Kick-off: tracked mover for heavy trailers and machines

Haulage yards and machine halls want to shift trailers and machines of up to 25 t where a tractor can't turn. We will build a battery-powered, radio-controlled tracked mover. It drives under the load, raises it on a swivelling saddle and tows it. Plan for 60 a year.

**Work**
- Vertical load 12.5 t, possibly resting on one side of the saddle. Towed mass 25 t, on gradients up to 10%.
- It must turn on the spot on dry concrete under the full vertical load, while the load keeps its heading.
- Top speed 8 m/min, with 4 kW of drive power in all.
- Lift at least 35 mm, within 10 s.
- Half an hour of mixed work per charge.

**Size and mass**
- At most 1,550 mm long, 1,150 mm wide and 380 mm high when lowered. At least 50 mm of ground clearance between the tracks.
- 325 kg, for customers' van tail lifts.

**Given interfaces**
- Our fleet battery: 44.4 V, 17.5 Ah, 150 x 260 x 80 mm, 5 kg. Our charger has an XT60 plug.
- Panel controls for 22 mm holes to IEC 60947-5-1.

**Safety and environment**
- Paved yards with grit and dripping water (IPX1).
- If power fails, it must hold itself and its load on the gradient, and the load must still be lowerable by hand.
- An emergency stop at each end, effective even if software fails.

**Cost**
Aim for a build cost of 16,000 euros, with hardly any money for tooling.

We are a small builder of handling machines with a general metal workshop. Foundries, forges, plastics moulders, gear cutters, sheet-metal firms, printing bureaus, coaters and the usual component dealers are within reach.

**Design reasoning**

**What the loads ask of the tracks**

Towing 25 t up 10%, with 1% rolling resistance, takes 25,000 x 9.81 x 0.11 = 27 kN. A ten-tooth sprocket on a 72 mm pitch has a cord radius of 114.6 mm, so each side needs 27,000 x 0.1146 / 2 = 1,550 N m.

Turning on the spot is worse. With 126 kN on the floor (load and mover), friction 0.7, 1,116 mm between wheel axes and tracks 859 mm apart, each sprocket needs 0.7 x 126 x 1.116 / 4 / 0.859 x 0.1146 = 3.3 kN m.

That settles the proportions. Using the full 1,550 mm of length would raise this torque to about 3.8 kN m. Using the full width would lower it to 2.9, but lengthen the cross members and add mass that we can't spare. I take a catalogue track, 180 x 72 x 41, which makes the machine 1,389 mm long over the tracks and 1,039 mm wide. A track mould of our own, at say 30,000 euros, would cost 500 euros a machine in the first year.

**Two drives in a narrow hull**

Inline drives, end to end across the hull, are the simplest choice. A brake of 43 mm, a motor of 170 and planetary stages of 162 make 375 mm a side. Even at 1,150 mm overall, the hull would offer only about 377, with no room for the brake's lead or for another gear stage. So each motor lies lengthwise and drives a right-angle planetary reducer, 300:1.

A 2 kW motor gives 6.4 N m at 3,000 rpm. Through 300:1 at 90% that is about 1,700 N m, against the 1,550 needed. The peak of 3,400 N m is 3% above the sum for the spot turn, which takes about 6 s for a quarter turn. The motor is wound for the battery's 44.4 V: running light at 3,330 rpm, the tracks do 8 m/min. A 48 V winding would reach only about 7.4 on this battery. A full battery gives 50.4 V and would drive the tracks at 9.1 m/min, so the controllers cap the motors at 3,330 rpm.

A spring-applied 8 N m brake on each motor holds 8 x 300 = 2,400 N m at the sprocket. The gradient asks about 1,400.

Track pull stays out of the reducer: the sprocket shaft has its own two spherical roller bearings, one in a housing on the hull and one in a bolted cheek outside. The shaft is tempered 42CrMo4 with involute splines. The sprocket is laser-cut from 450 HB wear plate. Its 84 mm bore passes the 80 mm end bearing, so a worn one comes off without drawing the shaft.

**A lift that also takes the side load**

The load may sit on one rib, 91 mm off centre: 123 kN x 91 mm = 11.2 kN m. On a usual upright cylinder with a 60 mm rod that means 530 MPa in bending, so it would need separate guide columns. I turn the cylinder over. The ram is fixed to the frame, and the 115 mm barrel slides in a guide tube. In the barrel's bored part the same moment gives 114 MPa.

Two guide bands 81 mm apart take 138 kN each, or 48 MPa. Towing at full height brings the upper one to about 76.

The 88 mm piston has 6,082 mm². Load, saddle and return springs make 125 kN, or 205 bar. With the load on one rib, band friction raises this to an estimated 245. The pack works to 250 bar and relieves at 280. A stroke of 44 mm needs 268 cm³, which a 2.5 L/min pump delivers in 6.4 s. A check valve holds the load, and a burst valve at the cylinder guards against a broken hose.

Two guide rods keep the lower disc from turning, and a spring on each pushes the empty saddle down.

**A saddle that swivels freely**

A plain washer is cheap. At friction 0.1 and a radius of 122 mm, it resists with 1.5 kN m, which adds 200 N m to each sprocket. The spot turn leaves only about 100. So the saddle turns on a 220 x 270 mm thrust ball bearing, and a 50 mm journal in a composite bush takes the towing force.

**Running gear between the horns**

Eight rollers a side, 105 mm apart, share the load at 126 / 16 = 7.9 kN each on a flat floor. Where a ramp begins or ends, two wheels a side may carry it all, 32 kN each, or 38 with the load on one rib. That is above the static rating of a roller's two bearings, about 29 kN, so bearings and axles must be worked out for it, and may have to be larger. The rollers are turned from C45, 82 mm across, with a 34 mm waist that clears the track's horns by 5 mm. Each runs on two sealed bearings.

When the driven end leads, the tight run passes over the idler, which then takes twice the track's pull: 59 kN at peak torque. An M20 screw, pushing a fork in slots, tensions it. An HDPE strip carries the upper run.

**Frame and skin**

Castings would need patterns, so the frame is laser-cut plate, mostly S355, welded and coated. Tabs and slots locate the plates.

Two 12 mm cross members, 166 mm high, run from beam to beam, one on each side of the cylinder. With the load on one rib, the nearer end of each carries 37 kN. At the edge of the cylinder seat that gives 37,300 x 355 / 55,100 = 240 MPa, counting the two plates alone. Seat, keel plates and collars close them into a box. But the saddle swivels: with that rib fore or aft, the same sum gives one plate 123 x 166 / 150 / 2 = 68 kN an end and 438 MPa, above the steel's yield of 355. What the box takes off, there and at the lightening windows, must be worked out before release; if too little, the plates must be thicker.

Covers and belly plate are aluminium: an estimated 14 kg, where steel of the same thickness would weigh about 41. The dishes in both end panels and the control box are sintered nylon, which needs no mould.

**Power, stops and wiring**

The battery feeds a 150 A fuse, a contactor and branch fuses for two motor controllers and the pump. The controllers lie on the hull's sides, which cool them.

Each stop button opens two force-guided relays. These cut the 24 V to brakes, contactor, pump relay, lowering valve and the controllers' safe-torque-off inputs, without software.

Looms are clipped along the walls and pass the cross members in 44 mm grommets. One short DN6 hose joins pack and cylinder. The receiver's aerial stands in the rear nylon dish, outside the steel hull. A knob beside it opens the lowering valve by cable.

**Building and servicing it**

1. Weld the frame round the seat and guide tube, then coat it.
2. Lower in the cylinder and screw the ram on from below. Add the lower disc, springs, thrust bearing and upper disc, then close the belly.
3. Bolt in rollers, drives, sprockets, cheeks and idlers. Hook each track over its sprocket, lever it over the drawn-back idler and tension it.
4. Fit pack, hose, battery and electrics, then the covers.

For tensioning, a side cover comes off by four screws, and a spanner reaches the screw through the beam's window.

**Check against the brief**

- *12.5 t, also on one side:* not shown until the cross members and the rollers' bearings and axles are worked out, then to be tested by a proof load. The estimate is 245 of 250 bar, and the band supplier must confirm 76 MPa.
- *25 t on 10%:* 1,550 of 1,700 N m. The track's own friction is not in that sum, so to be tested. Only 150 N m a side is left for it, 2% of the load on the floor; for more, the motors' heating must be worked out.
- *Spot turn:* 3,300 of 3,400 N m, a thin margin that leaves out the tracks' rolling friction. With that worked out, the tracks may have to stand wider apart. For seconds, both motors at peak draw up to 195 A through a 150 A fuse, and 97 A each through a 70 A one. The buyer must say whether the fleet battery can give it. To be tested.
- *Load keeps its heading:* met with the load in the middle, as the swivel is endless. With the load on one rib, only some of the balls carry it, so that is to be tested.
- *8 m/min, 4 kW:* met by calculation, with 2 x 2 kW, and 8 m/min on a full battery, where the cap governs. At the nominal 44.4 V the motors reach that only without load, and 7.2 at rated torque. As the voltage falls below that, the tracks slow down with it.
- *Lift:* met, 44 mm in about 6.5 s, against 35 in 10 s. There is no position sensor, so the operator watches the saddle.
- *Half an hour:* to be tested. The battery gives it at a mean 35 A; at both motors' rated current, 97 A together, it lasts 11 minutes.
- *Size:* met, 1,389 x 1,039 x 342 mm of 1,550 x 1,150 x 380, and up to 10 mm longer with worn tracks. On the flat panel the front stop would stand 8.5 mm beyond the tracks, where a knock may break it. So both stops are sunk in dishes 24 mm deep, and a wall meets the tracks first. The front one sits in the middle, where the drives leave 110 mm between them.
- *Ground clearance:* met, 58 mm under the belly screws, against 50.
- *325 kg:* missed. The estimate is 364 kg: frame 97, drives 77, running gear 64, tracks 54, saddle 26, cylinder and pack 21, covers 14, electrics 11. A question to the buyer: do the customers' tail lifts carry 364 kg? If not, 39 kg must come out of frame and running gear, and their strength be worked out anew.
- *Battery, charger, panel holes:* met, with a tray for 150 x 260 x 80 mm, an XT60 socket, and holes of 22.3 and 22.5 mm.
- *Power failure:* met by calculation. The brakes give 2,400 N m against 1,400, the check valve holds the load, and the knob lowers it. Releasing the brakes by hand means taking off the front cover.
- *Stops without software:* met in the circuit, to be tested.
- *IPX1 and grit:* to be tested. Water that runs in round the saddle leaves by drains. What creeps in over the lower disc's lip can't run out, so grease must fill the room round the balls, and the test must show that it keeps them dry and free of grit.
- *Cost:* not costed; the parts must be priced for 60 a year before release. The catalogue track, welded frame and printed nylon serve it.

The saddle must not nip a finger as it sinks. An apron closes the room under the lower disc, but an open groove of 14 mm between the discs would still pass the deck's edge. So a lip 13 mm high, turned on the lower disc and flush with both rims, closes it to 1 mm. The proof load must show that the lip never rubs.

The model below doesn't have the 39 kg taken out. The release waits for the buyer's answers on weight and battery, and for the sums still open.

design.py (build123d, millimetres) builds the pieces and their assembly, and ends with product, the parts list, where each made piece names the folder of its shop programs. Its other words: bodies: what moves as one, the first standing still; joins: how the copies of a body hold; joints: a tree, each at 0 in the pose drawn; stops: copies that meet at the end of a range; couples: gears, screws, belts and cables; rolls: how it runs on the floor; springs: their two ends; cables: drawn only; order: each copy with the way it comes from, and how far; show: about six seconds of the product at work; along: threaded on before the wire is fixed; carries: the load of its use; yearly: how many are made in a year; spec: the ratings, loads, sizes and flows of such a product; drives: what moves each axis; tools: tool points with their payload. Part 1 of 4:

FILE: design.py
"""A radio-controlled tracked mover that lifts 12.5 t on a swivelling saddle and tows 25 t."""

import functools
import math

from build123d import *


SIDES = (-1, 1)  # left, right; the control face is at -y
UP = (Align.CENTER, Align.CENTER, Align.MIN)
DOWN = (Align.CENTER, Align.CENTER, Align.MAX)
FIT = 0.05  # play of a pilot, taken off the shaft
TIGHT, WHEEL_TIGHT = 0.03, 0.02  # interference of a bearing ring that turns under its load: on the sprocket shaft, in a wheel
SLOT_PLAY = 0.3  # of a tab in a cut slot
CLEAR = {2.5: 2.9, 3: 3.4, 4: 4.5, 5: 5.5, 6: 6.6, 8: 9, 10: 11, 12: 13.5}
COARSE = {2.5: 0.45, 3: 0.5, 4: 0.7, 5: 0.8, 6: 1, 8: 1.25, 10: 1.5, 12: 1.75, 20: 2.5}
WELD_NUT = {4: (9, 3.5, 6, 0.65), 5: (10, 4, 7, 0.7)}  # DIN 929: flats, height, the sheet's hole, height of the collar in it
M12_RELIEF = (9.4, 3)  # behind a turned thread: diameter, width
SQUARE_NUT = {6: (10, 5), 12: (19, 9.5)}  # DIN 928, which has no collar: flats, height
TAP_DRILL = {2.5: 2.05, 3: 2.5, 4: 3.3, 5: 4.2, 6: 5, 8: 6.8, 10: 8.5, 12: 10.2, 20: 17.5}

# Tracks: 180 x 72 x 41. Radii count from the line through the wheel axes.
WIDTH, TRACK_W, PITCH, LINKS, TEETH = 1039, 180, 72, 41, 10
TRACK_X = (WIDTH - TRACK_W) / 2
AXIS_Z = 136.5
SPAN = (LINKS - TEETH) * PITCH / 2
SPROCKET_Y = -563
IDLER_Y = SPROCKET_Y + SPAN
CORD_R = TEETH * PITCH / (2 * math.pi)
HORN_R, CORE_R, PATH_R, LUG_FOOT_R, CARCASS_R = 83, 100, 102, 112, 118
CHANNEL = 22  # between the two rubber bands
BAND = [(CHANNEL / 2, PATH_R), (56, PATH_R), (88, 107), (TRACK_W / 2, 109), (TRACK_W / 2, 113), (86, 115), (50, CARCASS_R), (CHANNEL / 2, CARCASS_R)]
# A lug from the middle outward: its foot and its crown across the track, set-back, length of crown, length of foot
LUG = [(11.5, 17, 0, 15, 36), (25, 28, -9, 18, 38), (42, 43, -24, 21, 41), (63, 60, -36, 23, 44), (89.5, 76, -42, 25, 50)]
SIPES, SIPE_W, SIPE_DEPTH = (30, 41, 52, 63), 0.8, 0.6
FLUTES = (0.25, 0.5, 0.75)  # fine grooves that fan out down a lug's shoulder, as shares of its length
CORE_L, WING_W, WING_T, CORD_W = 28, 140, 5, 40
TOOTH_PHASE = 12  # the foremost tooth stands this far above the axis

# Hull
HULL_X, HULL_Y, SIDE_T = 326, 678, 4
INSIDE_X = HULL_X - SIDE_T
KEEL_Z, KNEE_Z, DECK_Z = 64, 112, 284
CHIN, SLOPE, CREASE_Y, SEAM_Y = 30, 10, 483, -281
CHIN_Y = HULL_Y - (KNEE_Z - KEEL_Z) * math.tan(math.radians(CHIN))
PANEL_T, PANEL_BEND, PANEL_FLANGE = 3, 3, 28
COVER_T, COVER_BEND, COVER_X, SKIRT, SEAM_GAP = 2, 2, 328.5, 24, 0.4
GASKET_T, GASKET_GAP, GASKET_W = 1, 0.8, 16
RIM_Z = DECK_Z - COVER_T - GASKET_GAP
SLOPE_L = (HULL_Y - CREASE_Y) / math.cos(math.radians(SLOPE))
SCREW_X, END_SCREW_IN = 312, 13
END_SCREWS = [SCREW_X * k / 3 for k in (-3, -1, 1, 3)]
DECK_SCREWS = (-297, -190, 190)
WELL_D = 300  # the lower disc sinks through the deck
RAIL_W, DECK_RAIL_T, DECK_RAIL_L = 20, 4, 960
BELLY_RAIL_Y, BELLY_RAIL_T, BELLY_RAIL_L, BELLY_RAIL_HOLES = 285, 5, 324, (-150, 150)
BELLY_T, BELLY_Y, BELLY_SCREW_Y, BELLY_SCREWS = 3, 648, 636, (-240, 0, 240)
BELLY_Z = KEEL_Z - BELLY_T
STRIP_W, STRIP_L = 30, 596  # under the seam
CONTROL_Z, GAUGE_X, BUTTON_X, STOP_X, SOCKET_X = 150.5, -228, -75, 75, 223
BUSH_HOLE = 22.3  # 22 mm panel devices, IEC 60947-5-1
GAUGE_CUT, GAUGE_SCREWS = (36.5, 24.5), 44
SOCKET_CUT, SOCKET_SCREWS = (19, 12), 25  # XT60E-F
DISH, FRONT_DISH, DISH_Z, DISH_DEEP, DISH_T, DISH_RIM, DISH_DRAFT = (240, 88), (88, 88), 178, 24, 3, 12, 10  # sunk in the end panels, so that a wall meets the tracks first
RECEIVER_X, RECEIVER_SCREWS, AERIAL, PULL_THREAD = 68, 54, (12, 36), 10  # in the dish, with the rear stop

# Cross members, closed to a box by collars, seat and keel plates against the twist of towing
CROSS_Y, CROSS_T, CROSS_TOP = 75, 12, 230
CROSS_WINDOW, CROSS_WINDOW_AT = (116, 76), (170, 147)
BAY = 2 * CROSS_Y - CROSS_T
ARM_Z, TONGUE_Z, TAB_Z = (76, 209), 116, (140, 180)
SEAT_L, SEAT_T, SEAT_PILOT, SEAT_PCD, SEAT_COUNTERBORE = 150, 25, (24, 16), 44, (15, 9)
COLLAR_T, COLLAR_TIP, COLLAR_WINDOWS, COLLAR_WINDOW_D = 6, 25, (170, 265), 70
COLLAR_Z = CROSS_TOP - COLLAR_T
KEEL_T, KEEL_WINDOW, KEEL_WINDOW_X, DRAIN_R, DRAIN_D = 4, (192, 60), 178, 200, 12
DUCT_X, DUCT_Z, DUCT_D, VALVE_ARCH = 275, 170, 44, 28

# Track beams, which carry the whole load on their ends at the foot of a ramp
BEAM_IN, BEAM_T, BEAM_TOP_T, BEAM_TOP_L, MUD_SLOT = 106, 6, 3, 840, (270, 48)  # the plates' lower edges are welded 0.4 further apart, and the roller bolts draw them in
BEAM_X = (TRACK_X - BEAM_IN / 2 - BEAM_T, TRACK_X + BEAM_IN / 2 + BEAM_T)
BEAM_OUTLINE = [(-395, 43), (420, 43), (575, 70), (612, 104), (612, 169), (565, 200), (430, ARM_Z[1]), (-436, ARM_Z[1]), (-436, 84)]
BEAM_WINDOWS, INNER_WINDOW_Z, OUTER_WINDOW_Z = [(-255, -195), (-168, -105), (-45, 45), (105, 172), (205, 280)], (104, 176), (112, 162)
SPANNER_WINDOW, TAIL_WINDOW, NOSE_WINDOW = (331, 405), (-414, -342), (431, 473)  # a spanner reaches the tensioner through the first
WEB_Y, WEB_T = 315, 10
SLIDE_L, SLIDE_W, SLIDE_RAMP, SLIDE_SCREWS = 800, 20, (40, 12), (-330, 0, 330)
SLIDE_FLOOR, SLIDE_COUNTERBORE, SLIDE_HOLE, SLEEVE, WASHER = 10, 13, 8.2, (6.2, 8), (6.4, 12, 1.6)  # steel sleeves take the screws' force
SLIDE_Z = ARM_Z[1] + BEAM_TOP_T

# Side covers
SIDE_COVER_X, SIDE_COVER_Y, SIDE_COVER_L, SIDE_BAND, SIDE_FLAT_H, SIDE_ANGLE = 509, 6, 1284, 110, 202, 15
SIDE_SCREWS = [(SIDE_COVER_Y + a * 393, AXIS_Z + b * 46) for a in SIDES for b in SIDES]
STANDOFF_D, STANDOFF_PIN = 16, 10
STANDOFF_L = SIDE_COVER_X - COVER_T - BEAM_X[1]

# Rollers, each on two 3205-2RS; idlers, which take twice the track's pull, on two 22205-2RS
WHEEL_BEARING, IDLER_BEARING = (25, 52, 20.6), (25, 52, 23)
ROLLER_D, ROLLER_L, ROLLER_WAIST, ROLLER_GAP, ROLLER_BORE, ROLLER_PITCH, ROLLERS = 82, 100, 34, 50, 26, 105, 8  # the waist clears the horns by 5
ROLLER_Z = AXIS_Z - PATH_R + ROLLER_D / 2
ROLLER_YS = [(k - (ROLLERS - 1) / 2) * ROLLER_PITCH for k in range(ROLLERS)]
AXLE_BORE, RELIEF_D, SPACER, END_PLAY = 16, 44, (25.2, 32, 2.9), 0.2  # a spacer outside each bearing hands the side thrust to the plate
BOLT_SHANK, BOLT_HEAD, BOLT_SHORT = AXLE_BORE - 0.2, (22, 8), 0.8  # the plain shank bears in both plates, and ends just short of the nut
WHEEL_T, IDLER_HUB_D, IDLER_HUB_L, IDLER_FLANGE, IDLER_PCD, IDLER_WINDOWS = 15, 68, 79, (104, 10), 86, (144, 36)

# Tensioners
TAKE_UP = (-30, 10)
FORK_IN, FORK_T, FORK_H, YOKE_Y, YOKE_T = 85, 10, 35, 386, 40  # the legs spring 0.4 apart until the idler bolt is tightened
BLOCK, THRUST_BAR = (50, 24, 8), (92, 40, 25)
IDLER_WASHER = (13, 24, 2.5)
TENSION_Y, TENSION_HEX, TENSION_HEAD, TENSION_L, TENSION_PILOT, LOCK_NUT_H = WEB_Y + WEB_T / 2, 30, 24, 98, 16, 10
TENSION_HOLE = TENSION_PILOT + 0.5

# Drives; places along the sprocket's axis count from the middle of the hull
RATIO, MOTOR_RPM, TOP_RPM = 300, 3000, 3330  # at its rated torque, and running light, where the controllers cap it
RATED_TORQUE, PEAK_TORQUE = 1700, 3400  # N m: 6.4 at 49 A, and twice that at 97 A, through gears that pass on 90%
TIP_R, TIP_CHAMFER = 121, 2.5
GULLET = [(TIP_R + 1, 27), (111, 17.5), (CORE_R, 8)]  # out from the axis, to each side of the gullet's middle
DRIVE_BEARING, TIP_BEARING, DRIVE_SEAL = (55, 100, 25), (40, 80, 28), (65, 85, 10)
SHAFT_X, SHAFT_STEP_X, DRIVE_BEARING_X, HUB_X, TIP_BEARING_X, SHAFT_END_X = 248, 320, 327, 373, 464, 497.5
SPLINE_D, SPLINE_MODULE, SPLINE_TEETH, SPLINE_ANGLE, SPLINE_SHIFT, SPLINE_PLAY = 55, 2.5, 20, 20, 0.8, 0.06  # involute spline JIS D 2001, 55 x 20 x 2.5, at the reducer and at the hub
NECK_D, NECK_L = 47.5, (20, 23)  # the hob runs out in the necks
HUB_D, HUB_L, HUB_PILOT, HUB_FLANGE, HUB_PCD = 76, 82, 84, (126, 15), 106  # a worn sprocket comes off over the end bearing
HOUSING_PILOT, HOUSING_X, HOUSING_D, HOUSING_NOSE, HOUSING_FLANGE, HOUSING_PCD = 110, (317.5, 371), 112, 99, (148, 12), 130
CUP_D, CUP_X, CUP_FLOOR, CUP_FLANGE, CUP_PCD = 92, (462, 503), 4, (128, 10), 110
CHEEK_T, CHEEK_R, CHEEK_ROWS, DOWEL = 10, 68, (-418, -290), (16, 26, 3)  # the dowels: diameter, length, and how far they stand out
CHEEK_BOLTS = [(CHEEK_ROWS[0], 104), (CHEEK_ROWS[0], 180), (CHEEK_ROWS[1], 130), (CHEEK_ROWS[1], 180)]
CHEEK_DOWELS = [(CHEEK_ROWS[0], 142), (CHEEK_ROWS[1], 155)]
CHEEK_OUTLINE = [(SPROCKET_Y, AXIS_Z - CHEEK_R), (-406, 86), (-398, 106), (-274, 114), (-274, AXIS_Z + CHEEK_R), (SPROCKET_Y, AXIS_Z + CHEEK_R)]  # above the lower standoff and the roller bolts
CHEEK_WINDOW, CHEEK_WINDOW_AT, STANDOFF_ROOM = (66, 44), (-342, 152), 24
MOTOR_X, MOTOR_FRAME, MOTOR_FACE, MOTOR_L, MOTOR_PILOT, MOTOR_BOLTS, MOTOR_SHAFT = 110, 110, 85, 170, 95, 92, (19, 40)
MOTOR_Y = SPROCKET_Y + MOTOR_FACE
BRAKE_D, BRAKE_L, BRAKE_PCD, BRAKE_BORE, BRAKE_LEAN = 103, 42.8, 90, 19, 30  # the release levers lean inward, clear of the motor leads
CIRCLIPS = {16: (15.2, 1, 2.2), 40: (37.5, 1.75, 4.4), 55: (52, 2, 5.4), 100: (103.5, 3, -8.4)}  # DIN 471, 472: groove, thickness, width
GROOVE_PLAY = 0.15

# Lift; the saddle stands RAISED above its lowest place, at which the robot is 342 high. The cylinder stands on its head: the ram is fixed, and the barrel
# slides in a guide tube, which takes the towing force and the moment of a load that is off centre
PISTON_D, STROKE, RAISED = 88, 44, 24
WORKING_BAR, RELIEF_BAR = 250, 280  # the full load needs 205 bar in the middle, and 245 on one rib
SEAT_Z = KEEL_Z + SEAT_T
GUIDE_D, GUIDE_BORE, GUIDE_L, VENT_D, VENT_Z = 135, 116, 161, 4, 10
BARREL_D, BARREL_L, BARREL_ROOF, BARREL_HOLLOW, BARREL_SPIGOT, BARREL_PCD = 115, 160, 14, 60, (68, 3.5), 92
BARREL_Z = SEAT_Z + GUIDE_L - BARREL_L + RAISED
GLAND_THREAD, GLAND_L, GLAND_PCD = (100, 2), 22, 80
ROD_D, PISTON_H, RAM_SPIGOT_L, RAM_BORE = 60, 32, 10, 10
ROD_L = GUIDE_L - BARREL_L + GLAND_L + STROKE
OIL_GAP = 2  # stays over the piston when the saddle lands on the guide tube, so that the oil lifts on its whole face
PORT_Z, PORT_FACE, PORT_THREAD, PORT_DEPTH, OIL_WAY = KEEL_Z + SEAT_T / 2, BAY / 2 - 1, (13.16, 1.337), 13, 6  # G1/4, in the seat's rear edge
PISTON_SEAL, SEAL_GROOVE = (73, 10), (17, 28)  # groove diameter and height of the seal; the groove's ends above the piston's underside
O_RING, O_RING_GROOVE = (21, 2), (-6.2, -3.5)
BAND_T, PISTON_BAND_H, PISTON_BAND_Z, ROD_BAND_H, ROD_BAND_ZS = 2.5, 9.7, 4, 25, (46, 127)  # ISO 10766; the lower band is just covered at full stroke
WIPER, WIPER_Z = (123, 5), 154
KEY_X, KEY_D, KEY_L, KEY_HOLE = 100, 20, 170, 22  # two guide rods keep the lower disc from turning
SPRING_WIRE, SPRING_D, SPRING_FREE, RETAINER = 4.5, 32.5, 178, (34, 4)  # a spring on each pushes the empty saddle down: 400 N at the bottom, 930 N at the top

# Saddle, on a 51144 M thrust bearing
DISC_D, LOWER_TOP, LOWER_T, DISC_GAP, UPPER_T = 296, 298, 24, 14, 16
LOWER_Z, UPPER_Z = LOWER_TOP - LOWER_T, LOWER_TOP + DISC_GAP
SADDLE_Z = UPPER_Z + UPPER_T
GROOVE_PITCH, GROOVES, GROOVE_DEPTH = 14.8, 9, 0.7
RIB_X, RIB_L, RIB_H, RIB_T, RIB_BEVEL = 91, 200, 38, 12, (20, 18)
THRUST, BALL_D, BALLS, CAGE = (220, 270, 37), 19, 32, (223, 268, 8)
WASHER_T = (THRUST[2] - DISC_GAP) / 2
APRON_T, APRON_H, LOWER_COUNTERBORE = 2.5, 16, (20, 13)  # the apron never leaves the deck's hole, so no finger gets under the disc
LIP_H = DISC_GAP - 1  # as thick as the apron, it keeps fingers out of the groove between the discs
CROWN_D, CROWN_H, CROWN_FILLET, BUSH, JOURNAL_END = 190, 11, 2, (50, 55, 20), 10  # the upper disc is thicker in the middle, and stays 3 off the lower one
RING_WIRE, RING_D, RING_ARC, RING_GROOVE = 2.5, 52.9, 330, (44.8, 2.8)  # DIN 7993 B50: it closes into the journal's groove to pass the bush, and opens under it

# Power pack, battery and electrics
PACK_X, PACK_Y, PACK_Z, MANIFOLD, PACK_BOLTS = -200, 250, 84, (90, 70, 90), 50
PACK_PORT_Z = 96
BRACKET_T, BRACKET_TOP, BRACKET_FOOT, BRACKET_W, BRACKET_STUDS = 3, 80, 28, 110, (112, 80)
HOSE_D, HOSE_BORE, HOSE_BEND, HOSE_END, VALVE_L, HOSE_CORNER = 13, 6.4, 75, 48, 45, 50
BATTERY, BATTERY_X, BATTERY_Y = (150, 260, 80), 185, 260
TRAY_T, TRAY_LIP, PAD_T, STRAP_W, STRAP_FOOT, BATTERY_STUDS = 1.5, 25, 3, 30, 24, (180, 160)
BATTERY_Z = KEEL_Z + TRAY_T + PAD_T - 0.8
PLATE, PLATE_X, PLATE_Y, PLATE_Z, PLATE_POSTS = (450, 170, 3), 75, 535, BELLY_Z + 10, (426, 146)
GEAR_Z = PLATE_Z + PLATE[2]
# Switchgear on the plate: place, and the distance between its two screws along y
GEAR = {"fuse": (222, 520, 96), "branches": (270, 535, 96), "contactor": (170, 565, 70), "minus": (140, 485, 0), "relay": (95, 575, 58), "converter": (45, 505, 84), "box": (-70, 535, 126)}
MINUS_SCREWS = 110
BOX, BOX_WALL, BOX_BOSS, BOX_ENTRY, LID_T = (140, 110, 60), 2, 8, (30, 38), 3
BOARD, BOARD_HOLES = (116, 100, 1.6), (106, 90)
PLUG_X, PLUG_YS = 27, (-35, -21, -7, 7, 21, 35)
CONTROLLER, CONTROLLER_Y, CONTROLLER_Z, CONTROLLER_SCREWS, CONTROLLER_FOOT = (110, 180, 45), -205, 155, (90, 164), 6
CLIPS, CLIP_REACH = ((-400, 232), (230, 195)), 20  # where the looms lie along each wall; from there down to the clip's screw


# ---------------------------------------------------------------- sketches and tools that several pieces share


def outline(points):
    """The corners of a half section from (diameter, z) or (diameter, z, chamfer), as (radius, z)."""
    corners = [Vector(p[0] / 2, p[1]) for p in points]
    out = []
    for k, (p, here) in enumerate(zip(points, corners)):
        beside = (corners[k - 1], corners[(k + 1) % len(corners)])
        out += [here + (other - here).normalized() * p[2] for other in beside] if len(p) > 2 else [here]
    return [(v.X, v.Y) for v in out]


def half_section(points):
    with BuildSketch(Plane.XZ) as sketch:
        with BuildLine():
            Polyline(outline(points), close=True)
        make_face()
    return sketch.sketch


def mirrored(points):
    """A half section that is the same at both ends, from its upper end."""
    return [*points, *[(p[0], -p[1], *p[2:]) for p in reversed(points)]]


def shape(points):
    with BuildSketch() as sketch:
        with BuildLine():
            Polyline(points, close=True)
        make_face()
    return sketch.sketch


def bent_section(points, t, r):
    """The section of a bent sheet. The points run along one face, and the metal lies on their left."""
    path = [Vector(p) for p in points]
    ways = [(b - a).normalized() for a, b in zip(path, path[1:])]
    left = [Vector(-w.Y, w.X) for w in ways]
    other = [path[0] + left[0] * t, *[p + (a + b) * (t / (1 + a.dot(b))) for p, a, b in zip(path[1:], left, left[1:])], path[-1] + left[-1] * t]
    with BuildSketch() as sketch:
        add(shape([*path, *reversed(other)]))
        for p, q, a, b in zip(path[1:], other[1:], ways, ways[1:]):
            outside, inside = (p, q) if a.cross(b).Z > 0 else (q, p)
            fillet(sketch.vertices().sort_by_distance(inside)[0], r)
            fillet(sketch.vertices().sort_by_distance(outside)[0], r + t)
    return sketch.sketch


def grid(a, b):
    return [(i * a / 2, j * b / 2) for i in SIDES for j in SIDES]


def ring_of(pcd, count, start=0):
    return [(pcd / 2 * math.cos(math.radians(start + 360 * k / count)), pcd / 2 * math.sin(math.radians(start + 360 * k / count))) for k in range(count)]


def drilled_depth(d, thread):
    return thread + 2 * COARSE[d]


def tapped_hole(d, thread):
    """A blind thread that runs down from z = 0, with the drilled hole under it."""
    with BuildPart() as hole:
        Cylinder(d / 2, thread, align=DOWN)
        Cylinder(TAP_DRILL[d] / 2, drilled_depth(d, thread), align=DOWN)
    return hole.part


def circlip_groove(d, low, seat=None):
    """The corners of a circlip's groove, upward from low; seat is the true diameter beside it."""
    groove, t, _ = CIRCLIPS[d]
    return [(seat or d, low), (groove, low), (groove, low + t + GROOVE_PLAY), (seat or d, low + t + GROOVE_PLAY)]


def slope_plane(below=0):
    """The rear slope of the deck: its origin on the crease, y down the slope."""
    return Plane((0, CREASE_Y, DECK_Z), x_dir=(1, 0, 0), z_dir=(0, math.sin(math.radians(SLOPE)), math.cos(math.radians(SLOPE)))).offset(-below)


# ---------------------------------------------------------------- hull

FLANGE_PLANE = slope_plane(COVER_T + GASKET_GAP)
BROW_Z = FLANGE_PLANE.origin.Z - (HULL_Y - FLANGE_PLANE.origin.Y) * math.tan(math.radians(SLOPE))
PANEL_PATH = [(CHIN_Y - PANEL_FLANGE, KEEL_Z), (CHIN_Y, KEEL_Z), (HULL_Y, KNEE_Z), (HULL_Y, BROW_Z),
              (HULL_Y - PANEL_FLANGE * math.cos(math.radians(SLOPE)), BROW_Z + PANEL_FLANGE * math.sin(math.radians(SLOPE)))]
FACE_PLANE = Plane((0, HULL_Y, CONTROL_Z), x_dir=(-1, 0, 0), z_dir=(0, 1, 0))  # an end face, seen from outside
HOUSING_HOLES = ring_of(HOUSING_PCD, 8, 22.5)
WALL_THREADS = [*[(CONTROLLER_Y + b, CONTROLLER_Z + a) for a, b in grid(*CONTROLLER_SCREWS)], *[(y, z - CLIP_REACH) for y, z in CLIPS]]


def slot(y, width, z):
    """The slot for a tab, from z[0] to z[1]."""
    with BuildSketch() as sketch:
        with Locations((y, sum(z) / 2)):
            Rectangle(width + SLOT_PLAY, z[1] - z[0] + SLOT_PLAY)
    return sketch.sketch


def make_hull_side():
    crease = HULL_Y - (RIM_Z - BROW_Z) / math.tan(math.radians(SLOPE))
    with BuildPart() as side:
        with BuildSketch() as plan:
            add(shape([(0, KEEL_Z), *PANEL_PATH[1:4], (crease, RIM_Z), (0, RIM_Z)]))
            add(bent_section(PANEL_PATH, PANEL_T, PANEL_BEND), mode=Mode.SUBTRACT)  # the end panel wraps round it
            add(plan.faces().sort_by(SortBy.AREA)[-1], mode=Mode.REPLACE)
            mirror(about=Plane.YZ)
            for k in SIDES:
                add([slot(k * CROSS_Y, CROSS_T, ARM_Z), slot(k * WEB_Y, WEB_T, TAB_Z)], mode=Mode.SUBTRACT)
            with Locations((SPROCKET_Y, AXIS_Z)):
                Circle((HOUSING_PILOT + SLOT_PLAY) / 2, mode=Mode.SUBTRACT)
                with Locations(HOUSING_HOLES):
                    Circle(CLEAR[10] / 2, mode=Mode.SUBTRACT)
            with Locations(WALL_THREADS):
                Circle(4 / 2, mode=Mode.SUBTRACT)
        extrude(amount=SIDE_T)
    return side.part


def end_panel():
    with BuildPart() as panel:
        extrude(Plane.YZ * bent_section(PANEL_PATH, PANEL_T, PANEL_BEND), HULL_X, both=True)
        with Locations(FLANGE_PLANE):
            with Locations([(x, SLOPE_L - END_SCREW_IN) for x in END_SCREWS]):
                Cylinder(WELD_NUT[4][2] / 2, 2 * PANEL_T + 1, mode=Mode.SUBTRACT)
        with Locations([(x, BELLY_SCREW_Y, KEEL_Z) for x in BELLY_SCREWS]):
            Cylinder(WELD_NUT[5][2] / 2, 2 * PANEL_T + 1, mode=Mode.SUBTRACT)
    return panel.part


PANEL_THREADS = [(x + k * apart / 2, d) for x, apart, d in ((GAUGE_X, GAUGE_SCREWS, 3), (SOCKET_X, SOCKET_SCREWS, 2.5)) for k in SIDES]


def make_front_panel():
    with BuildPart() as panel:
        add(end_panel())
        with BuildSketch(FACE_PLANE):
            with Locations((BUTTON_X, 0)):
                Circle(BUSH_HOLE / 2)
            with Locations((0, DISH_Z - CONTROL_Z)):
                RectangleRounded(FRONT_DISH[0] + 1, FRONT_DISH[1] + 1, 12)
                with Locations(FRONT_DISH_SCREWS):
                    Circle(4 / 2)
            for x, cut in ((GAUGE_X, GAUGE_CUT), (SOCKET_X, SOCKET_CUT)):
                with Locations((x, 0)):
                    RectangleRounded(*cut, 1.5)
            for x, d in PANEL_THREADS:
                with Locations((x, 0)):
                    Circle(d / 2)
        extrude(amount=-PANEL_T, mode=Mode.SUBTRACT)
    return panel.part


DISH_PLANE = Plane(FACE_PLANE.origin + Vector(0, 0, DISH_Z - CONTROL_Z), FACE_PLANE.x_dir, FACE_PLANE.z_dir)
DISH_SCREWS, FRONT_DISH_SCREWS = [grid(size[0] + DISH_RIM, size[1] - 2 * DISH_RIM) for size in (DISH, FRONT_DISH)]


def make_rear_panel():
    with BuildPart() as panel:
        add(end_panel())
        with BuildSketch(DISH_PLANE):
            RectangleRounded(DISH[0] + 1, DISH[1] + 1, 12)
            with Locations(DISH_SCREWS):
                Circle(4 / 2)
        extrude(amount=-PANEL_T, mode=Mode.SUBTRACT)
    return panel.part


def end_dish(size, screws, holes):
    """Its rim lies on z = 0."""
    with BuildPart() as dish:
        with BuildSketch():
            RectangleRounded(*size, 12)
        extrude(amount=-DISH_DEEP - DISH_T, taper=DISH_DRAFT)
        with BuildSketch():
            RectangleRounded(size[0] + 2 * DISH_RIM, size[1] + 2 * DISH_RIM, 12)
            with Locations(screws):
                Circle(CLEAR[4] / 2, mode=Mode.SUBTRACT)
        extrude(amount=DISH_T)
        with BuildSketch(Plane.XY.offset(DISH_T)):
            RectangleRounded(size[0] - 2 * DISH_T, size[1] - 2 * DISH_T, 12 - DISH_T)
        extrude(amount=-DISH_DEEP - DISH_T, taper=DISH_DRAFT, mode=Mode.SUBTRACT)
        for x, d in holes:
            with Locations((x, 0)):
                Hole(d / 2)
    return dish.part


def make_rear_dish():
    """Holds the rear stop, the knob that lets the load down by hand, and the aerial."""
    return end_dish(DISH, DISH_SCREWS, [(-STOP_X, BUSH_HOLE + 0.2), (0, PULL_THREAD + 0.5), (RECEIVER_X, AERIAL[0] + 0.6), *[(RECEIVER_X + k * RECEIVER_SCREWS / 2, CLEAR[4]) for k in SIDES]])


def make_front_dish():
    """Holds the front stop, whose contacts reach in between the drives."""
    return end_dish(FRONT_DISH, FRONT_DISH_SCREWS, [(0, BUSH_HOLE + 0.2)])


def arm_points():
    """What reaches from the hull's side through a track beam: a shoulder for the inner plate, a tongue, a tab for the outer plate."""
    inner, outer = BEAM_X[0], BEAM_X[1] - BEAM_T
    return [(inner, ARM_Z[0]), (inner, TONGUE_Z), (outer, TONGUE_Z), (outer, TAB_Z[0]), (BEAM_X[1], TAB_Z[0]), (BEAM_X[1], TAB_Z[1]), (outer, TAB_Z[1]), (outer, ARM_Z[1])]


def make_cross_member():
    with BuildPart() as member:
        with BuildSketch():
            add(shape([(0, KEEL_Z), (INSIDE_X, KEEL_Z), (INSIDE_X, ARM_Z[0]), *arm_points(), (INSIDE_X, ARM_Z[1]), (INSIDE_X, CROSS_TOP), (0, CROSS_TOP)]))
            with Locations((DUCT_X, DUCT_Z)):
                Circle(DUCT_D / 2, mode=Mode.SUBTRACT)
            with Locations(CROSS_WINDOW_AT):
                SlotOverall(*CROSS_WINDOW, mode=Mode.SUBTRACT)  # lightening, on the neutral axis
            mirror(about=Plane.YZ)
            with Locations((0, KEEL_Z)):
                SlotCenterToCenter(SEAT_T, VALVE_ARCH, rotation=90, mode=Mode.SUBTRACT)  # over the oil port; the seat bridges it
        extrude(amount=CROSS_T)
    return member.part


def make_beam_web():
    with BuildPart() as web:
        with BuildSketch():
            add(shape([(HULL_X, ARM_Z[0]), *arm_points(), (HULL_X, ARM_Z[1]), (HULL_X, TAB_Z[1]), (INSIDE_X, TAB_Z[1]), (INSIDE_X, TAB_Z[0]), (HULL_X, TAB_Z[0])]))
            with Locations((TRACK_X, AXIS_Z)):
                Circle(TENSION_HOLE / 2, mode=Mode.SUBTRACT)
        extrude(amount=WEB_T)
    return web.part


RAM_SCREWS, KEYS = ring_of(SEAT_PCD, 4, 45), ring_of(2 * KEY_X, 2)
PORT_PLANE = Plane((0, PORT_FACE, PORT_Z - KEEL_Z), x_dir=(1, 0, 0), z_dir=(0, 1, 0))
PORT_SPOT, PORT_DRILL, PORT_DRILLED = 21, 11.8, 16


def make_cylinder_seat():
    """The ram stands on it, and the oil goes through it."""
    with BuildPart() as seat:
        Box(SEAT_L, BAY, SEAT_T, align=UP)
        with Locations((0, 0, SEAT_T)):
            Cylinder(SEAT_PILOT[0] / 2, SEAT_PILOT[1], align=DOWN, mode=Mode.SUBTRACT)
        chamfer(seat.edges().filter_by(GeomType.CIRCLE).sort_by(Axis.Z)[-1], 1)
        with Locations([Location(p, (180, 0, 0)) for p in RAM_SCREWS]):
            CounterBoreHole(CLEAR[8] / 2, SEAT_COUNTERBORE[0] / 2, SEAT_COUNTERBORE[1])
        with Locations(PORT_PLANE):
            Cylinder(PORT_SPOT / 2, 5, align=UP, mode=Mode.SUBTRACT)
            for d, depth in ((PORT_THREAD[0], PORT_DEPTH), (PORT_DRILL, PORT_DRILLED), (OIL_WAY, PORT_FACE)):
                Cylinder(d / 2, depth, align=DOWN, mode=Mode.SUBTRACT)
    return seat.part


GUIDE_SECTION = [(GUIDE_BORE, 0), (GUIDE_D, 0), (GUIDE_D, GUIDE_L, 0.5), (GUIDE_BORE, GUIDE_L, 0.5)]
GUIDE_GROOVES = [*[(z, z + ROD_BAND_H + 0.2, BARREL_D + 2 * BAND_T) for z in ROD_BAND_ZS], (WIPER_Z, WIPER_Z + WIPER[1], WIPER[0])]


def make_guide_tube():
    """Its top ends the stroke downward."""
    with BuildPart() as tube:
        revolve(half_section(GUIDE_SECTION), Axis.Z)
        for low, high, d in GUIDE_GROOVES:
            with Locations((0, 0, low)):
                Cylinder(d / 2, high - low, align=UP, mode=Mode.SUBTRACT)
        with Locations(Location((0, 0, VENT_Z), (0, 90, 0))):
            Cylinder(VENT_D / 2, GUIDE_D, align=UP, mode=Mode.SUBTRACT)  # the room under the barrel breathes
    return tube.part


def make_cylinder_collar():
    """One on each side takes the towing force off the top of the guide tube; a guide rod passes it, and a spring bears under it."""
    with BuildPart() as collar:
        with BuildSketch():
            with Locations((COLLAR_TIP, 0)):
                Rectangle(INSIDE_X - COLLAR_TIP, BAY, align=(Align.MIN, Align.CENTER))
            Circle((GUIDE_D + SLOT_PLAY) / 2, mode=Mode.SUBTRACT)
            with Locations(KEYS[0]):
                Circle(KEY_HOLE / 2, mode=Mode.SUBTRACT)
            with Locations([(x, 0) for x in COLLAR_WINDOWS]):
                Circle(COLLAR_WINDOW_D / 2, mode=Mode.SUBTRACT)
        extrude(amount=COLLAR_T)
    return collar.part


def make_keel_plate():
    """Its seams are ground flush below, where the belly plate lies on."""
    with BuildPart() as plate:
        with BuildSketch():
            with Locations((SEAT_L / 2, 0)):
                Rectangle(INSIDE_X - SEAT_L / 2, BAY, align=(Align.MIN, Align.CENTER))
            with Locations((KEEL_WINDOW_X, 0)):
                SlotOverall(*KEEL_WINDOW, mode=Mode.SUBTRACT)  # under a return spring, and over a drain
        extrude(amount=KEEL_T)
    return plate.part


def make_thrust_bar():
    """Backs the rear web, on which the tension screw pushes."""
    with BuildPart() as bar:
        Box(*THRUST_BAR, align=UP)
        Hole(TENSION_HOLE / 2)
    return bar.part


def rail(length, t, holes, d):
    with BuildPart() as bar:
        Box(RAIL_W, length, t, align=UP)
        with Locations([(0, y) for y in holes]):
            Hole(d / 2)
    return bar.part


def make_deck_rail():
    return rail(DECK_RAIL_L, DECK_RAIL_T, DECK_SCREWS, 4)


def make_belly_rail():
    return rail(BELLY_RAIL_L, BELLY_RAIL_T, BELLY_RAIL_HOLES, 5)


def beam_window(y, z):
    with BuildSketch() as window:
        with Locations((sum(y) / 2, sum(z) / 2)):
            RectangleRounded(y[1] - y[0], z[1] - z[0], 20)
    return window.sketch


def beam_plate_sketch(window_z):
    with BuildSketch() as plate:
        add(shape(BEAM_OUTLINE))
        fillet(plate.vertices(), 15)
        add([*[beam_window(y, window_z) for y in BEAM_WINDOWS], beam_window(SPANNER_WINDOW, INNER_WINDOW_Z), beam_window(NOSE_WINDOW, OUTER_WINDOW_Z)], mode=Mode.SUBTRACT)
        with Locations([(y, ROLLER_Z) for y in ROLLER_YS]):
            Circle(AXLE_BORE / 2, mode=Mode.SUBTRACT)
        with Locations((IDLER_Y + sum(TAKE_UP) / 2, AXIS_Z)):
            RectangleRounded(BLOCK[0] + TAKE_UP[1] - TAKE_UP[0], BLOCK[1] + 0.4, 3, mode=Mode.SUBTRACT)
    return plate.sketch


RIBS_ACROSS = [(k * y, t) for k in SIDES for y, t in ((CROSS_Y, CROSS_T), (WEB_Y, WEB_T))]


def make_inner_beam_plate():
    with BuildPart() as plate:
        with BuildSketch():
            add(beam_plate_sketch(INNER_WINDOW_Z))
            add([slot(y, t, (TONGUE_Z, ARM_Z[1])) for y, t in RIBS_ACROSS], mode=Mode.SUBTRACT)
            add(beam_window(TAIL_WINDOW, INNER_WINDOW_Z), mode=Mode.SUBTRACT)
        extrude(amount=BEAM_T)
    return plate.part


def make_outer_beam_plate():
    with BuildPart() as plate:
        with BuildSketch():
            add(beam_plate_sketch(OUTER_WINDOW_Z))
            add([slot(y, t, TAB_Z) for y, t in RIBS_ACROSS], mode=Mode.SUBTRACT)
            with Locations(CHEEK_BOLTS):
                Circle(CLEAR[12] / 2, mode=Mode.SUBTRACT)
            with Locations(CHEEK_DOWELS):
                Circle(DOWEL[0] / 2, mode=Mode.SUBTRACT)
            with Locations(SIDE_SCREWS):
                Circle((STANDOFF_PIN + SLOT_PLAY) / 2, mode=Mode.SUBTRACT)
        extrude(amount=BEAM_T)
    return plate.part


def make_beam_top():
    with BuildPart() as top:
        with BuildSketch():
            RectangleRounded(BEAM_IN + BEAM_T, BEAM_TOP_L, 3)
            with Locations([(0, y) for y in SLIDE_SCREWS]):
                Circle(CLEAR[6] / 2, mode=Mode.SUBTRACT)
            with GridLocations(0, SLIDE_SCREWS[-1], 1, 2):
                SlotOverall(*MUD_SLOT, rotation=90, mode=Mode.SUBTRACT)  # mud falls through
        extrude(amount=BEAM_TOP_T)
    return top.part


STANDOFF_SECTION = [(0, -BEAM_T + 1), (STANDOFF_PIN, -BEAM_T + 1, 0.5), (STANDOFF_PIN, 0), (STANDOFF_D, 0), (STANDOFF_D, STANDOFF_L, 0.5), (0, STANDOFF_L)]
STANDOFF_THREAD = 11


def make_cover_standoff():
    with BuildPart() as standoff:
        revolve(half_section(STANDOFF_SECTION), Axis.Z)
        with Locations((0, 0, STANDOFF_L)):
            add(tapped_hole(6, STANDOFF_THREAD), mode=Mode.SUBTRACT)
    return standoff.part


# ---------------------------------------------------------------- covers


def deck_sheet(start, screws):
    """A cover from y = start over the crease and down the slope, with a skirt on each side of both facets."""
    flat_x, gap = COVER_X - COVER_T - COVER_BEND, 1.2
    end = slope_plane().from_local_coords((0, SLOPE_L))
    mitre = SKIRT * math.tan(math.radians(SLOPE / 2))
    skirt = Plane.XZ * bent_section([(COVER_X, -SKIRT), (COVER_X, 0), (flat_x - 1, 0)], COVER_T, COVER_BEND)
    with BuildPart() as cover:
        extrude(Plane.YZ * bent_section([(end.Y, end.Z), (CREASE_Y, DECK_Z), (start, DECK_Z)], COVER_T, COVER_BEND), flat_x - 1, dir=(1, 0, 0))
        for plane, way, length in ((Plane((0, CREASE_Y, DECK_Z)), -1, CREASE_Y - start), (slope_plane(), 1, SLOPE_L)):
            with BuildPart(mode=Mode.PRIVATE) as leg:
                extrude(Pos(0, way * gap) * skirt, length - gap, dir=(0, way, 0))
                extrude(Plane.YZ * shape([(way * gap, -COVER_T - COVER_BEND), (way * gap, -SKIRT), (way * (gap + mitre), -SKIRT)]), COVER_X, dir=(1, 0, 0), mode=Mode.SUBTRACT)
            add(plane.location * leg.part)
        mirror(about=Plane.YZ)
        with Locations([(k * SCREW_X, y, DECK_Z) for k in SIDES for y in screws]):
            Cylinder(CLEAR[4] / 2, 4 * COVER_T, mode=Mode.SUBTRACT)
        with Locations(slope_plane()):
            with Locations([(x, SLOPE_L - END_SCREW_IN) for x in END_SCREWS]):
                Cylinder(CLEAR[4] / 2, 4 * COVER_T, mode=Mode.SUBTRACT)
    return cover.part


def make_front_cover():
    return deck_sheet(-SEAM_Y + SEAM_GAP, [-DECK_SCREWS[0]])


def make_deck_cover():
    with BuildPart() as cover:
        add(deck_sheet(SEAM_Y, DECK_SCREWS[1:]))
        Hole(WELL_D / 2)
    return cover.part


def make_seam_strip():
    with BuildPart() as strip:
        with BuildSketch():
            RectangleRounded(STRIP_L, STRIP_W, 3)
        extrude(amount=COVER_T)
    return strip.part


def make_side_cover():
    """A round-ended blank, folded back above and below a flat band; its outer face is z = 0."""
    band, axis = SIDE_BAND / 2, -COVER_T - COVER_BEND
    half_length = (SIDE_COVER_L - SIDE_FLAT_H) / 2 + math.sqrt((SIDE_FLAT_H / 2) ** 2 - band**2)
    fold = Axis((0, band, axis), (-1, 0, 0))
    with BuildPart() as cover:
        with BuildSketch():
            SlotOverall(SIDE_COVER_L, SIDE_FLAT_H)
            Rectangle(SIDE_COVER_L, SIDE_BAND, mode=Mode.INTERSECT)
            with Locations([(y - SIDE_COVER_Y, z - AXIS_Z) for y, z in SIDE_SCREWS]):
                Circle(CLEAR[6] / 2, mode=Mode.SUBTRACT)
        extrude(amount=-COVER_T)
        with BuildSketch(Plane.XZ.offset(-band)):
            Rectangle(2 * half_length, COVER_T, align=(Align.CENTER, Align.MAX))
        bend = revolve(axis=fold, revolution_arc=SIDE_ANGLE)
        with BuildSketch(mode=Mode.PRIVATE) as wing:
            SlotOverall(SIDE_COVER_L, SIDE_FLAT_H)
            split(bisect_by=Plane.XZ.offset(-band), keep=Keep.BOTTOM)
        facet = extrude(wing.sketch.rotate(fold, SIDE_ANGLE), -COVER_T)
        mirror([bend, facet], Plane.XZ)
    return cover.part


BELLY_HOLES = [*[(x, k * BELLY_SCREW_Y) for k in SIDES for x in BELLY_SCREWS], *[(x, y + h) for x, y in grid(2 * SCREW_X, 2 * BELLY_RAIL_Y) for h in BELLY_RAIL_HOLES]]
STUDS = [*[(PACK_X + x, PACK_Y + y) for x, y in grid(*BRACKET_STUDS)], *[(BATTERY_X + x, BATTERY_Y + y) for x, y in grid(*BATTERY_STUDS)]]
POSTS = [(PLATE_X + x, PLATE_Y + y) for x, y in grid(*PLATE_POSTS)]
CLINCH_HOLE, POST_D = 5.4, 7.1  # M4 clinch nut, M5 clinch standoff


def make_belly_plate():
    with BuildPart() as plate:
        with BuildSketch():
            RectangleRounded(2 * HULL_X, 2 * BELLY_Y, 4)
            for places, d in ((BELLY_HOLES, CLEAR[5]), (STUDS, 6), (POSTS, POST_D), (RAM_SCREWS, SEAT_COUNTERBORE[0]), (KEYS, KEY_HOLE), (ring_of(2 * DRAIN_R, 4), DRAIN_D)):
                with Locations(places):  # the last four drain what runs in round the saddle
                    Circle(d / 2, mode=Mode.SUBTRACT)
        extrude(amount=BELLY_T)
    return plate.part


def gasket(length, holes):
    with BuildPart() as strip:
        Box(length, GASKET_W, GASKET_T, align=UP)
        with Locations([(x, 0) for x in holes]):
            Hole(CLEAR[4] / 2)
    return strip.part


def make_side_gasket():
    return gasket(DECK_RAIL_L, DECK_SCREWS)


def make_end_gasket():
    return gasket(2 * INSIDE_X, END_SCREWS)


# ---------------------------------------------------------------- tracks


def on_loop(s, r, across=0):
    """The point s along the cord, from the top of the sprocket rearward, and r out from the line of the axes."""
    arc, s = math.pi * CORD_R, s % (LINKS * PITCH)
    if s < SPAN + arc:
        y, turn = min(s, SPAN), max(s - SPAN, 0) / CORD_R
    else:
        y, turn = max(2 * SPAN + arc - s, 0), math.pi + max(s - 2 * SPAN - arc, 0) / CORD_R
    return Vector(across, y + r * math.sin(turn), r * math.cos(turn))


def loop_plane(s):
    return Plane(on_loop(s, 0), x_dir=(1, 0, 0), z_dir=on_loop(s, 1) - on_loop(s, 0))


def loop_of(points):
    """A closed band of the section (across, r)."""
    section = Plane.XZ * shape(points)
    with BuildPart() as band:
        extrude(section, SPAN, dir=(0, 1, 0))
        revolve(section, Axis.X, 180)
        add(band.part.rotate(Axis((0, SPAN / 2, 0), (1, 0, 0)), 180))
    return band.part


OPENINGS = [k * PITCH - math.radians(90 - TOOTH_PHASE) * CORD_R for k in range(LINKS)]


def lug(s, side):
    sections = []
    for foot_x, crown_x, back, crown, foot in LUG:
        a, b = (on_loop(s + back + k * crown / 2, AXIS_Z, side * crown_x) for k in SIDES)
        middle, half = on_loop(s + back, LUG_FOOT_R, side * foot_x), (b - a).normalized() * foot / 2
        sections.append(Face(Wire.make_polygon([middle - half, a, b, middle + half])))
    with BuildPart() as block:
        loft(sections)
        add(sipes(side), mode=Mode.SUBTRACT)
        for share in FLUTES:
            top, bottom = a + (b - a) * share, middle + half * (2 * share - 1)
            wide, deep = half.normalized() * 2 * SIPE_W, Vector(side * 1.5 * SIPE_DEPTH, 0, 0)
            start = top + (top - bottom) * 0.1
            extrude(Face(Wire.make_polygon([start + deep - wide, start - deep, start + deep + wide])), 1.2 * (bottom - top).length, dir=bottom - top, mode=Mode.SUBTRACT)
    return block.part


@functools.cache
def sipes(side):
    low, high = AXIS_Z - SIPE_DEPTH - 0.6, AXIS_Z + 1
    return [loop_of([(side * x - SIPE_W, high), (side * x, low), (side * x + SIPE_W, high)]) for x in SIPES]


def core():
    """One forged bar: a round back for the sprocket, two wings in the rubber, two guide horns."""
    with BuildPart() as bar:
        with BuildSketch(Plane.YZ):
            with Locations((0, (CORE_R + CARCASS_R - 1) / 2)):
                RectangleRounded(CORE_L, CARCASS_R - 1 - CORE_R, 1.5)
            with Locations((0, CORE_R + 20)):
                RectangleRounded(CORE_L, 40, 10, mode=Mode.INTERSECT)
        extrude(amount=CHANNEL / 2, both=True)
        with Locations((0, 0, CORD_R - WING_T - 1)):
            Box(WING_W, CORE_L - 6, WING_T, align=UP)
        for k in SIDES:
            with BuildSketch(Plane.XY.offset(CORD_R - WING_T)):
                with Locations((k * 17, 0)):
                    Rectangle(14, 36)
            with BuildSketch(Plane.XY.offset(HORN_R)):
                with Locations((k * 16, 0)):
                    Rectangle(6, 12)
            loft()
    return bar.part


@functools.cache
def make_track_cores():
    """The steel of the track: its cores on two bands of wound cord, side by side."""
    with BuildPart() as steel:
        for k in SIDES:
            add(loop_of([(k * x, CORD_R + h) for x, h in ((16, -1.5), (16 + CORD_W, -1.5), (16 + CORD_W, 0.5), (16, 0.5))]))
        with Locations([loop_plane(s + PITCH / 2) for s in OPENINGS]):
            add(core())
    return steel.part


def make_track_rubber():
    with BuildPart() as rubber:
        for k in SIDES:
            add(loop_of([(k * x, r) for x, r in BAND]))
        add([lug(s + (k + 1) * PITCH / 4, k) for s in OPENINGS for k in SIDES])
        add(make_track_cores(), mode=Mode.SUBTRACT)
    return rubber.part


SLIDE_H = AXIS_Z + CORE_R - SLIDE_Z


def make_slide_strip():
    """Carries the upper run between its horns."""
    with BuildPart() as strip:
        with BuildSketch(Plane.YZ):
            add(shape([(0, 0), (SLIDE_L / 2, 0), (SLIDE_L / 2, SLIDE_H - SLIDE_RAMP[1]), (SLIDE_L / 2 - SLIDE_RAMP[0], SLIDE_H), (0, SLIDE_H)]))
            mirror(about=Plane.YZ)
        extrude(amount=SLIDE_W / 2, both=True)
        with Locations([(0, y, SLIDE_H) for y in SLIDE_SCREWS]):
            CounterBoreHole(SLIDE_HOLE / 2, SLIDE_COUNTERBORE / 2, SLIDE_H - SLIDE_FLOOR)
    return strip.part


# ---------------------------------------------------------------- rollers, idlers and tensioners


def bearing_pocket(length, bearing):
    """From the middle outward: a relief for the inner ring, then the outer ring's seat."""
    floor = length / 2 - bearing[2]
    return [(RELIEF_D, floor), (bearing[1] - WHEEL_TIGHT, floor), (bearing[1] - WHEEL_TIGHT, length / 2, 0.5)]


ROLLER_FLOOR = ROLLER_L / 2 - WHEEL_BEARING[2] - 1

ROLLER_SECTION = mirrored([(ROLLER_BORE, ROLLER_FLOOR), (RELIEF_D, ROLLER_FLOOR), *bearing_pocket(ROLLER_L, WHEEL_BEARING), (ROLLER_D, ROLLER_L / 2, 2), (ROLLER_D, ROLLER_GAP / 2, 2), (ROLLER_WAIST, ROLLER_GAP / 2)])


def make_roller():
    with BuildPart() as roller:
        revolve(half_section(ROLLER_SECTION), Axis.Z)
    return roller.part


def axle_section(length):
    return mirrored([(AXLE_BORE, length / 2), (WHEEL_BEARING[0] - 0.01, length / 2, 0.5)])


ROLLER_AXLE_SECTION, IDLER_AXLE_SECTION = axle_section(BEAM_IN), axle_section(FORK_IN)
SPACER_SECTION = [(SPACER[0], 0), (SPACER[1], 0), (SPACER[1], SPACER[2]), (SPACER[0], SPACER[2])]


def make_roller_axle():
    with BuildPart() as axle:
        revolve(half_section(ROLLER_AXLE_SECTION), Axis.Z)
    return axle.part


def make_idler_axle():
    with BuildPart() as axle:
        revolve(half_section(IDLER_AXLE_SECTION), Axis.Z)
    return axle.part


def make_wheel_spacer():
    with BuildPart() as spacer:
        revolve(half_section(SPACER_SECTION), Axis.Z)
    return spacer.part


def bolt_section(grip, end):
    """A fitted bolt with an M12 end; its head bears on z = 0."""
    shoulder, (flats, head) = BOLT_SHORT - grip, BOLT_HEAD
    return [(0, shoulder - end), (12, shoulder - end, 1.2), (12, shoulder - M12_RELIEF[1]), (M12_RELIEF[0], shoulder - M12_RELIEF[1]), (M12_RELIEF[0], shoulder),
            (BOLT_SHANK, shoulder, 0.8), (BOLT_SHANK, 0), (flats + 4, 0), (flats + 4, head, 2), (0, head)]


FORK_OUT = FORK_IN / 2 + FORK_T
ROLLER_BOLT, IDLER_BOLT = (BEAM_IN + 2 * BEAM_T, 13), (2 * (FORK_OUT + BLOCK[2]), 21)  # grip, length of the M12 end


def fitted_bolt(grip, end):
    with BuildPart() as bolt:
        revolve(half_section(bolt_section(grip, end)), Axis.Z)
        with BuildSketch():
            RegularPolygon(BOLT_HEAD[0] / 2, 6, major_radius=False)
        extrude(amount=2 * grip, both=True, mode=Mode.INTERSECT)
    return bolt.part


def make_roller_bolt():
    return fitted_bolt(*ROLLER_BOLT)


def make_idler_bolt():
    return fitted_bolt(*IDLER_BOLT)


IDLER_SCREWS = ring_of(IDLER_PCD, 6)
IDLER_HUB_SECTION = [*bearing_pocket(IDLER_HUB_L, IDLER_BEARING), (IDLER_HUB_D - FIT, IDLER_HUB_L / 2, 1), (IDLER_HUB_D - FIT, -WHEEL_T / 2), (IDLER_FLANGE[0], -WHEEL_T / 2, 0.5),
                     (IDLER_FLANGE[0], -WHEEL_T / 2 - IDLER_FLANGE[1], 0.5), (IDLER_HUB_D, -WHEEL_T / 2 - IDLER_FLANGE[1]), (IDLER_HUB_D, -IDLER_HUB_L / 2, 1), *mirrored(bearing_pocket(IDLER_HUB_L, IDLER_BEARING))[3:]]


def make_idler_hub():
    with BuildPart() as hub:
        revolve(half_section(IDLER_HUB_SECTION), Axis.Z)
        with Locations(IDLER_SCREWS):
            Hole(8 / 2)
    return hub.part


def wheel_section(bore, r):
    return mirrored([(bore, WHEEL_T / 2, 0.8), (2 * r, WHEEL_T / 2, TIP_CHAMFER)])


IDLER_SECTION, SPROCKET_SECTION = wheel_section(IDLER_HUB_D, CORE_R), wheel_section(HUB_PILOT, TIP_R)


def make_idler():
    with BuildPart() as wheel:
        revolve(half_section(IDLER_SECTION), Axis.Z)
        with Locations(IDLER_SCREWS):
            Hole(CLEAR[8] / 2)
        with Locations(ring_of(IDLER_WINDOWS[0], 6, 30)):
            Hole(IDLER_WINDOWS[1] / 2)
    return wheel.part


def make_fork_leg():
    """It butts against the back of the yoke, and leaves the lock nut free for a spanner."""
    with BuildPart() as leg:
        with BuildSketch():
            Rectangle(IDLER_Y - YOKE_Y - YOKE_T, FORK_H, align=(Align.MAX, Align.CENTER))
            Circle(FORK_H / 2)
            Circle(AXLE_BORE / 2, mode=Mode.SUBTRACT)
        extrude(amount=FORK_T)
    return leg.part


def make_fork_yoke():
    with BuildPart() as yoke:
        Box(2 * FORK_OUT, FORK_H, YOKE_T, align=UP)
        Hole(20 / 2)
    return yoke.part


def make_slide_block():
    with BuildPart() as block:
        with BuildSketch():
            RectangleRounded(*BLOCK[:2], 4)
            Circle(AXLE_BORE / 2, mode=Mode.SUBTRACT)
        extrude(amount=BLOCK[2])
    return block.part


TENSION_GRIP = WEB_T + THRUST_BAR[2]
TENSION_CLIP_Z = -TENSION_GRIP - 0.6 - CIRCLIPS[16][1] - GROOVE_PLAY
TENSION_RELIEF = (16.5, 6)
TENSION_SECTION = [(0, -TENSION_GRIP - 5), (TENSION_PILOT, -TENSION_GRIP - 5, 0.8), *circlip_groove(16, TENSION_CLIP_Z), (TENSION_PILOT, 0), (TENSION_HEX + 5, 0, 3), (TENSION_HEX + 5, TENSION_HEAD, 3),
                   (TENSION_RELIEF[0], TENSION_HEAD), (TENSION_RELIEF[0], TENSION_HEAD + TENSION_RELIEF[1]), (20, TENSION_HEAD + TENSION_RELIEF[1]), (20, TENSION_L, 1.8), (0, TENSION_L)]


def make_tension_screw():
    with BuildPart() as screw:
        revolve(half_section(TENSION_SECTION), Axis.Z)
        with BuildSketch():
            RegularPolygon(TENSION_HEX / 2, 6, major_radius=False)
        extrude(amount=TENSION_L, both=True, mode=Mode.INTERSECT)
    return screw.part


# ---------------------------------------------------------------- drives

HUB_SCREWS = ring_of(HUB_PCD, TEETH)
CUP_SCREWS = ring_of(CUP_PCD, 4, 45)


def gullet():
    with BuildSketch() as gap:
        add(shape([*GULLET, *[(r, -w) for r, w in reversed(GULLET)]]))
        fillet(gap.vertices().group_by(Axis.X)[0], 10)
    return gap.sketch


def make_sprocket():
    """One tooth points to -y."""
    with BuildPart() as sprocket:
        revolve(half_section(SPROCKET_SECTION), Axis.Z)
        with BuildSketch():
            with PolarLocations(0, TEETH, -90 + 180 / TEETH):
                add(gullet())
            with Locations(HUB_SCREWS):
                Circle(CLEAR[10] / 2)
            with PolarLocations(78, TEETH, -90):
                Circle(14)  # lightening
        extrude(amount=WHEEL_T, both=True, mode=Mode.SUBTRACT)
    return sprocket.part


SPLINE_PITCH_D = SPLINE_MODULE * SPLINE_TEETH
SPLINE_TIP, SPLINE_BORE = SPLINE_D - 0.2 * SPLINE_MODULE, SPLINE_D - 2 * SPLINE_MODULE
SPLINE_ROOT = SPLINE_PITCH_D + 2 * SPLINE_MODULE * (SPLINE_SHIFT - 1.25)  # a gear hob cuts deeper than the standard's 49


def spline_flanks(root, tip, play):
    """Three points of each involute flank, counter-clockwise round the shaft."""
    angle = math.radians(SPLINE_ANGLE)
    thickness = SPLINE_MODULE * (math.pi / 2 + 2 * SPLINE_SHIFT * math.tan(angle)) - play
    flanks = []
    for n in range(SPLINE_TEETH):
        for k in SIDES:
            flank = []
            for d in (root, (root + tip) / 2, tip)[::-k]:
                here = math.acos(SPLINE_PITCH_D * math.cos(angle) / d)
                turn = 2 * math.pi * n / SPLINE_TEETH + k * (thickness / SPLINE_PITCH_D + math.tan(angle) - angle - math.tan(here) + here)
                flank.append((d / 2 * math.cos(turn), d / 2 * math.sin(turn)))
            flanks.append(flank)
    return flanks


def spline_sketch(root, tip, play=0):
    flanks = spline_flanks(root, tip, play)
    with BuildSketch() as spline:
        with BuildLine():
            for flank, following in zip(flanks, flanks[1:] + flanks[:1]):
                ThreePointArc(*flank)
                RadiusArc(flank[-1], following[0], -math.hypot(*flank[-1]))
        make_face()
    return spline.sketch


HUB_FACE = TRACK_X - WHEEL_T / 2 - HUB_X
HUB_SECTION = [(SPLINE_BORE, 0, 2.5), (HUB_D, 0, 1), (HUB_D, HUB_FACE - HUB_FLANGE[1]), (HUB_FLANGE[0], HUB_FACE - HUB_FLANGE[1], 0.5), (HUB_FLANGE[0], HUB_FACE, 0.5),
               (HUB_PILOT - FIT, HUB_FACE), (HUB_PILOT - FIT, HUB_FACE + WHEEL_T + 1, 1), (HUB_D - 4, HUB_FACE + WHEEL_T + 1), (HUB_D - 4, HUB_L, 1), (SPLINE_BORE, HUB_L, 0.8)]


def make_sprocket_hub():
    with BuildPart() as hub:
        revolve(half_section(HUB_SECTION), Axis.Z)
        extrude(spline_sketch(SPLINE_BORE - 0.2, SPLINE_D), HUB_L, mode=Mode.SUBTRACT)
        with Locations(HUB_SCREWS):
            Hole(10 / 2)
    return hub.part


SHAFT_CLIPS = [(55, DRIVE_BEARING_X - CIRCLIPS[55][1] - GROOVE_PLAY), (55, HUB_X + HUB_L), (40, TIP_BEARING_X + TIP_BEARING[2])]
SPLINES, SHAFT_THREAD = [(SHAFT_X, SHAFT_STEP_X - NECK_L[0]), (HUB_X + NECK_L[1], TIP_BEARING_X)], 20  # a screw in the shaft's end draws the bearing on
DRIVE_SEAT, TIP_SEAT, SHAFT_COLLAR = DRIVE_BEARING[0] + TIGHT, TIP_BEARING[0] + TIGHT, DRIVE_BEARING_X + DRIVE_BEARING[2]
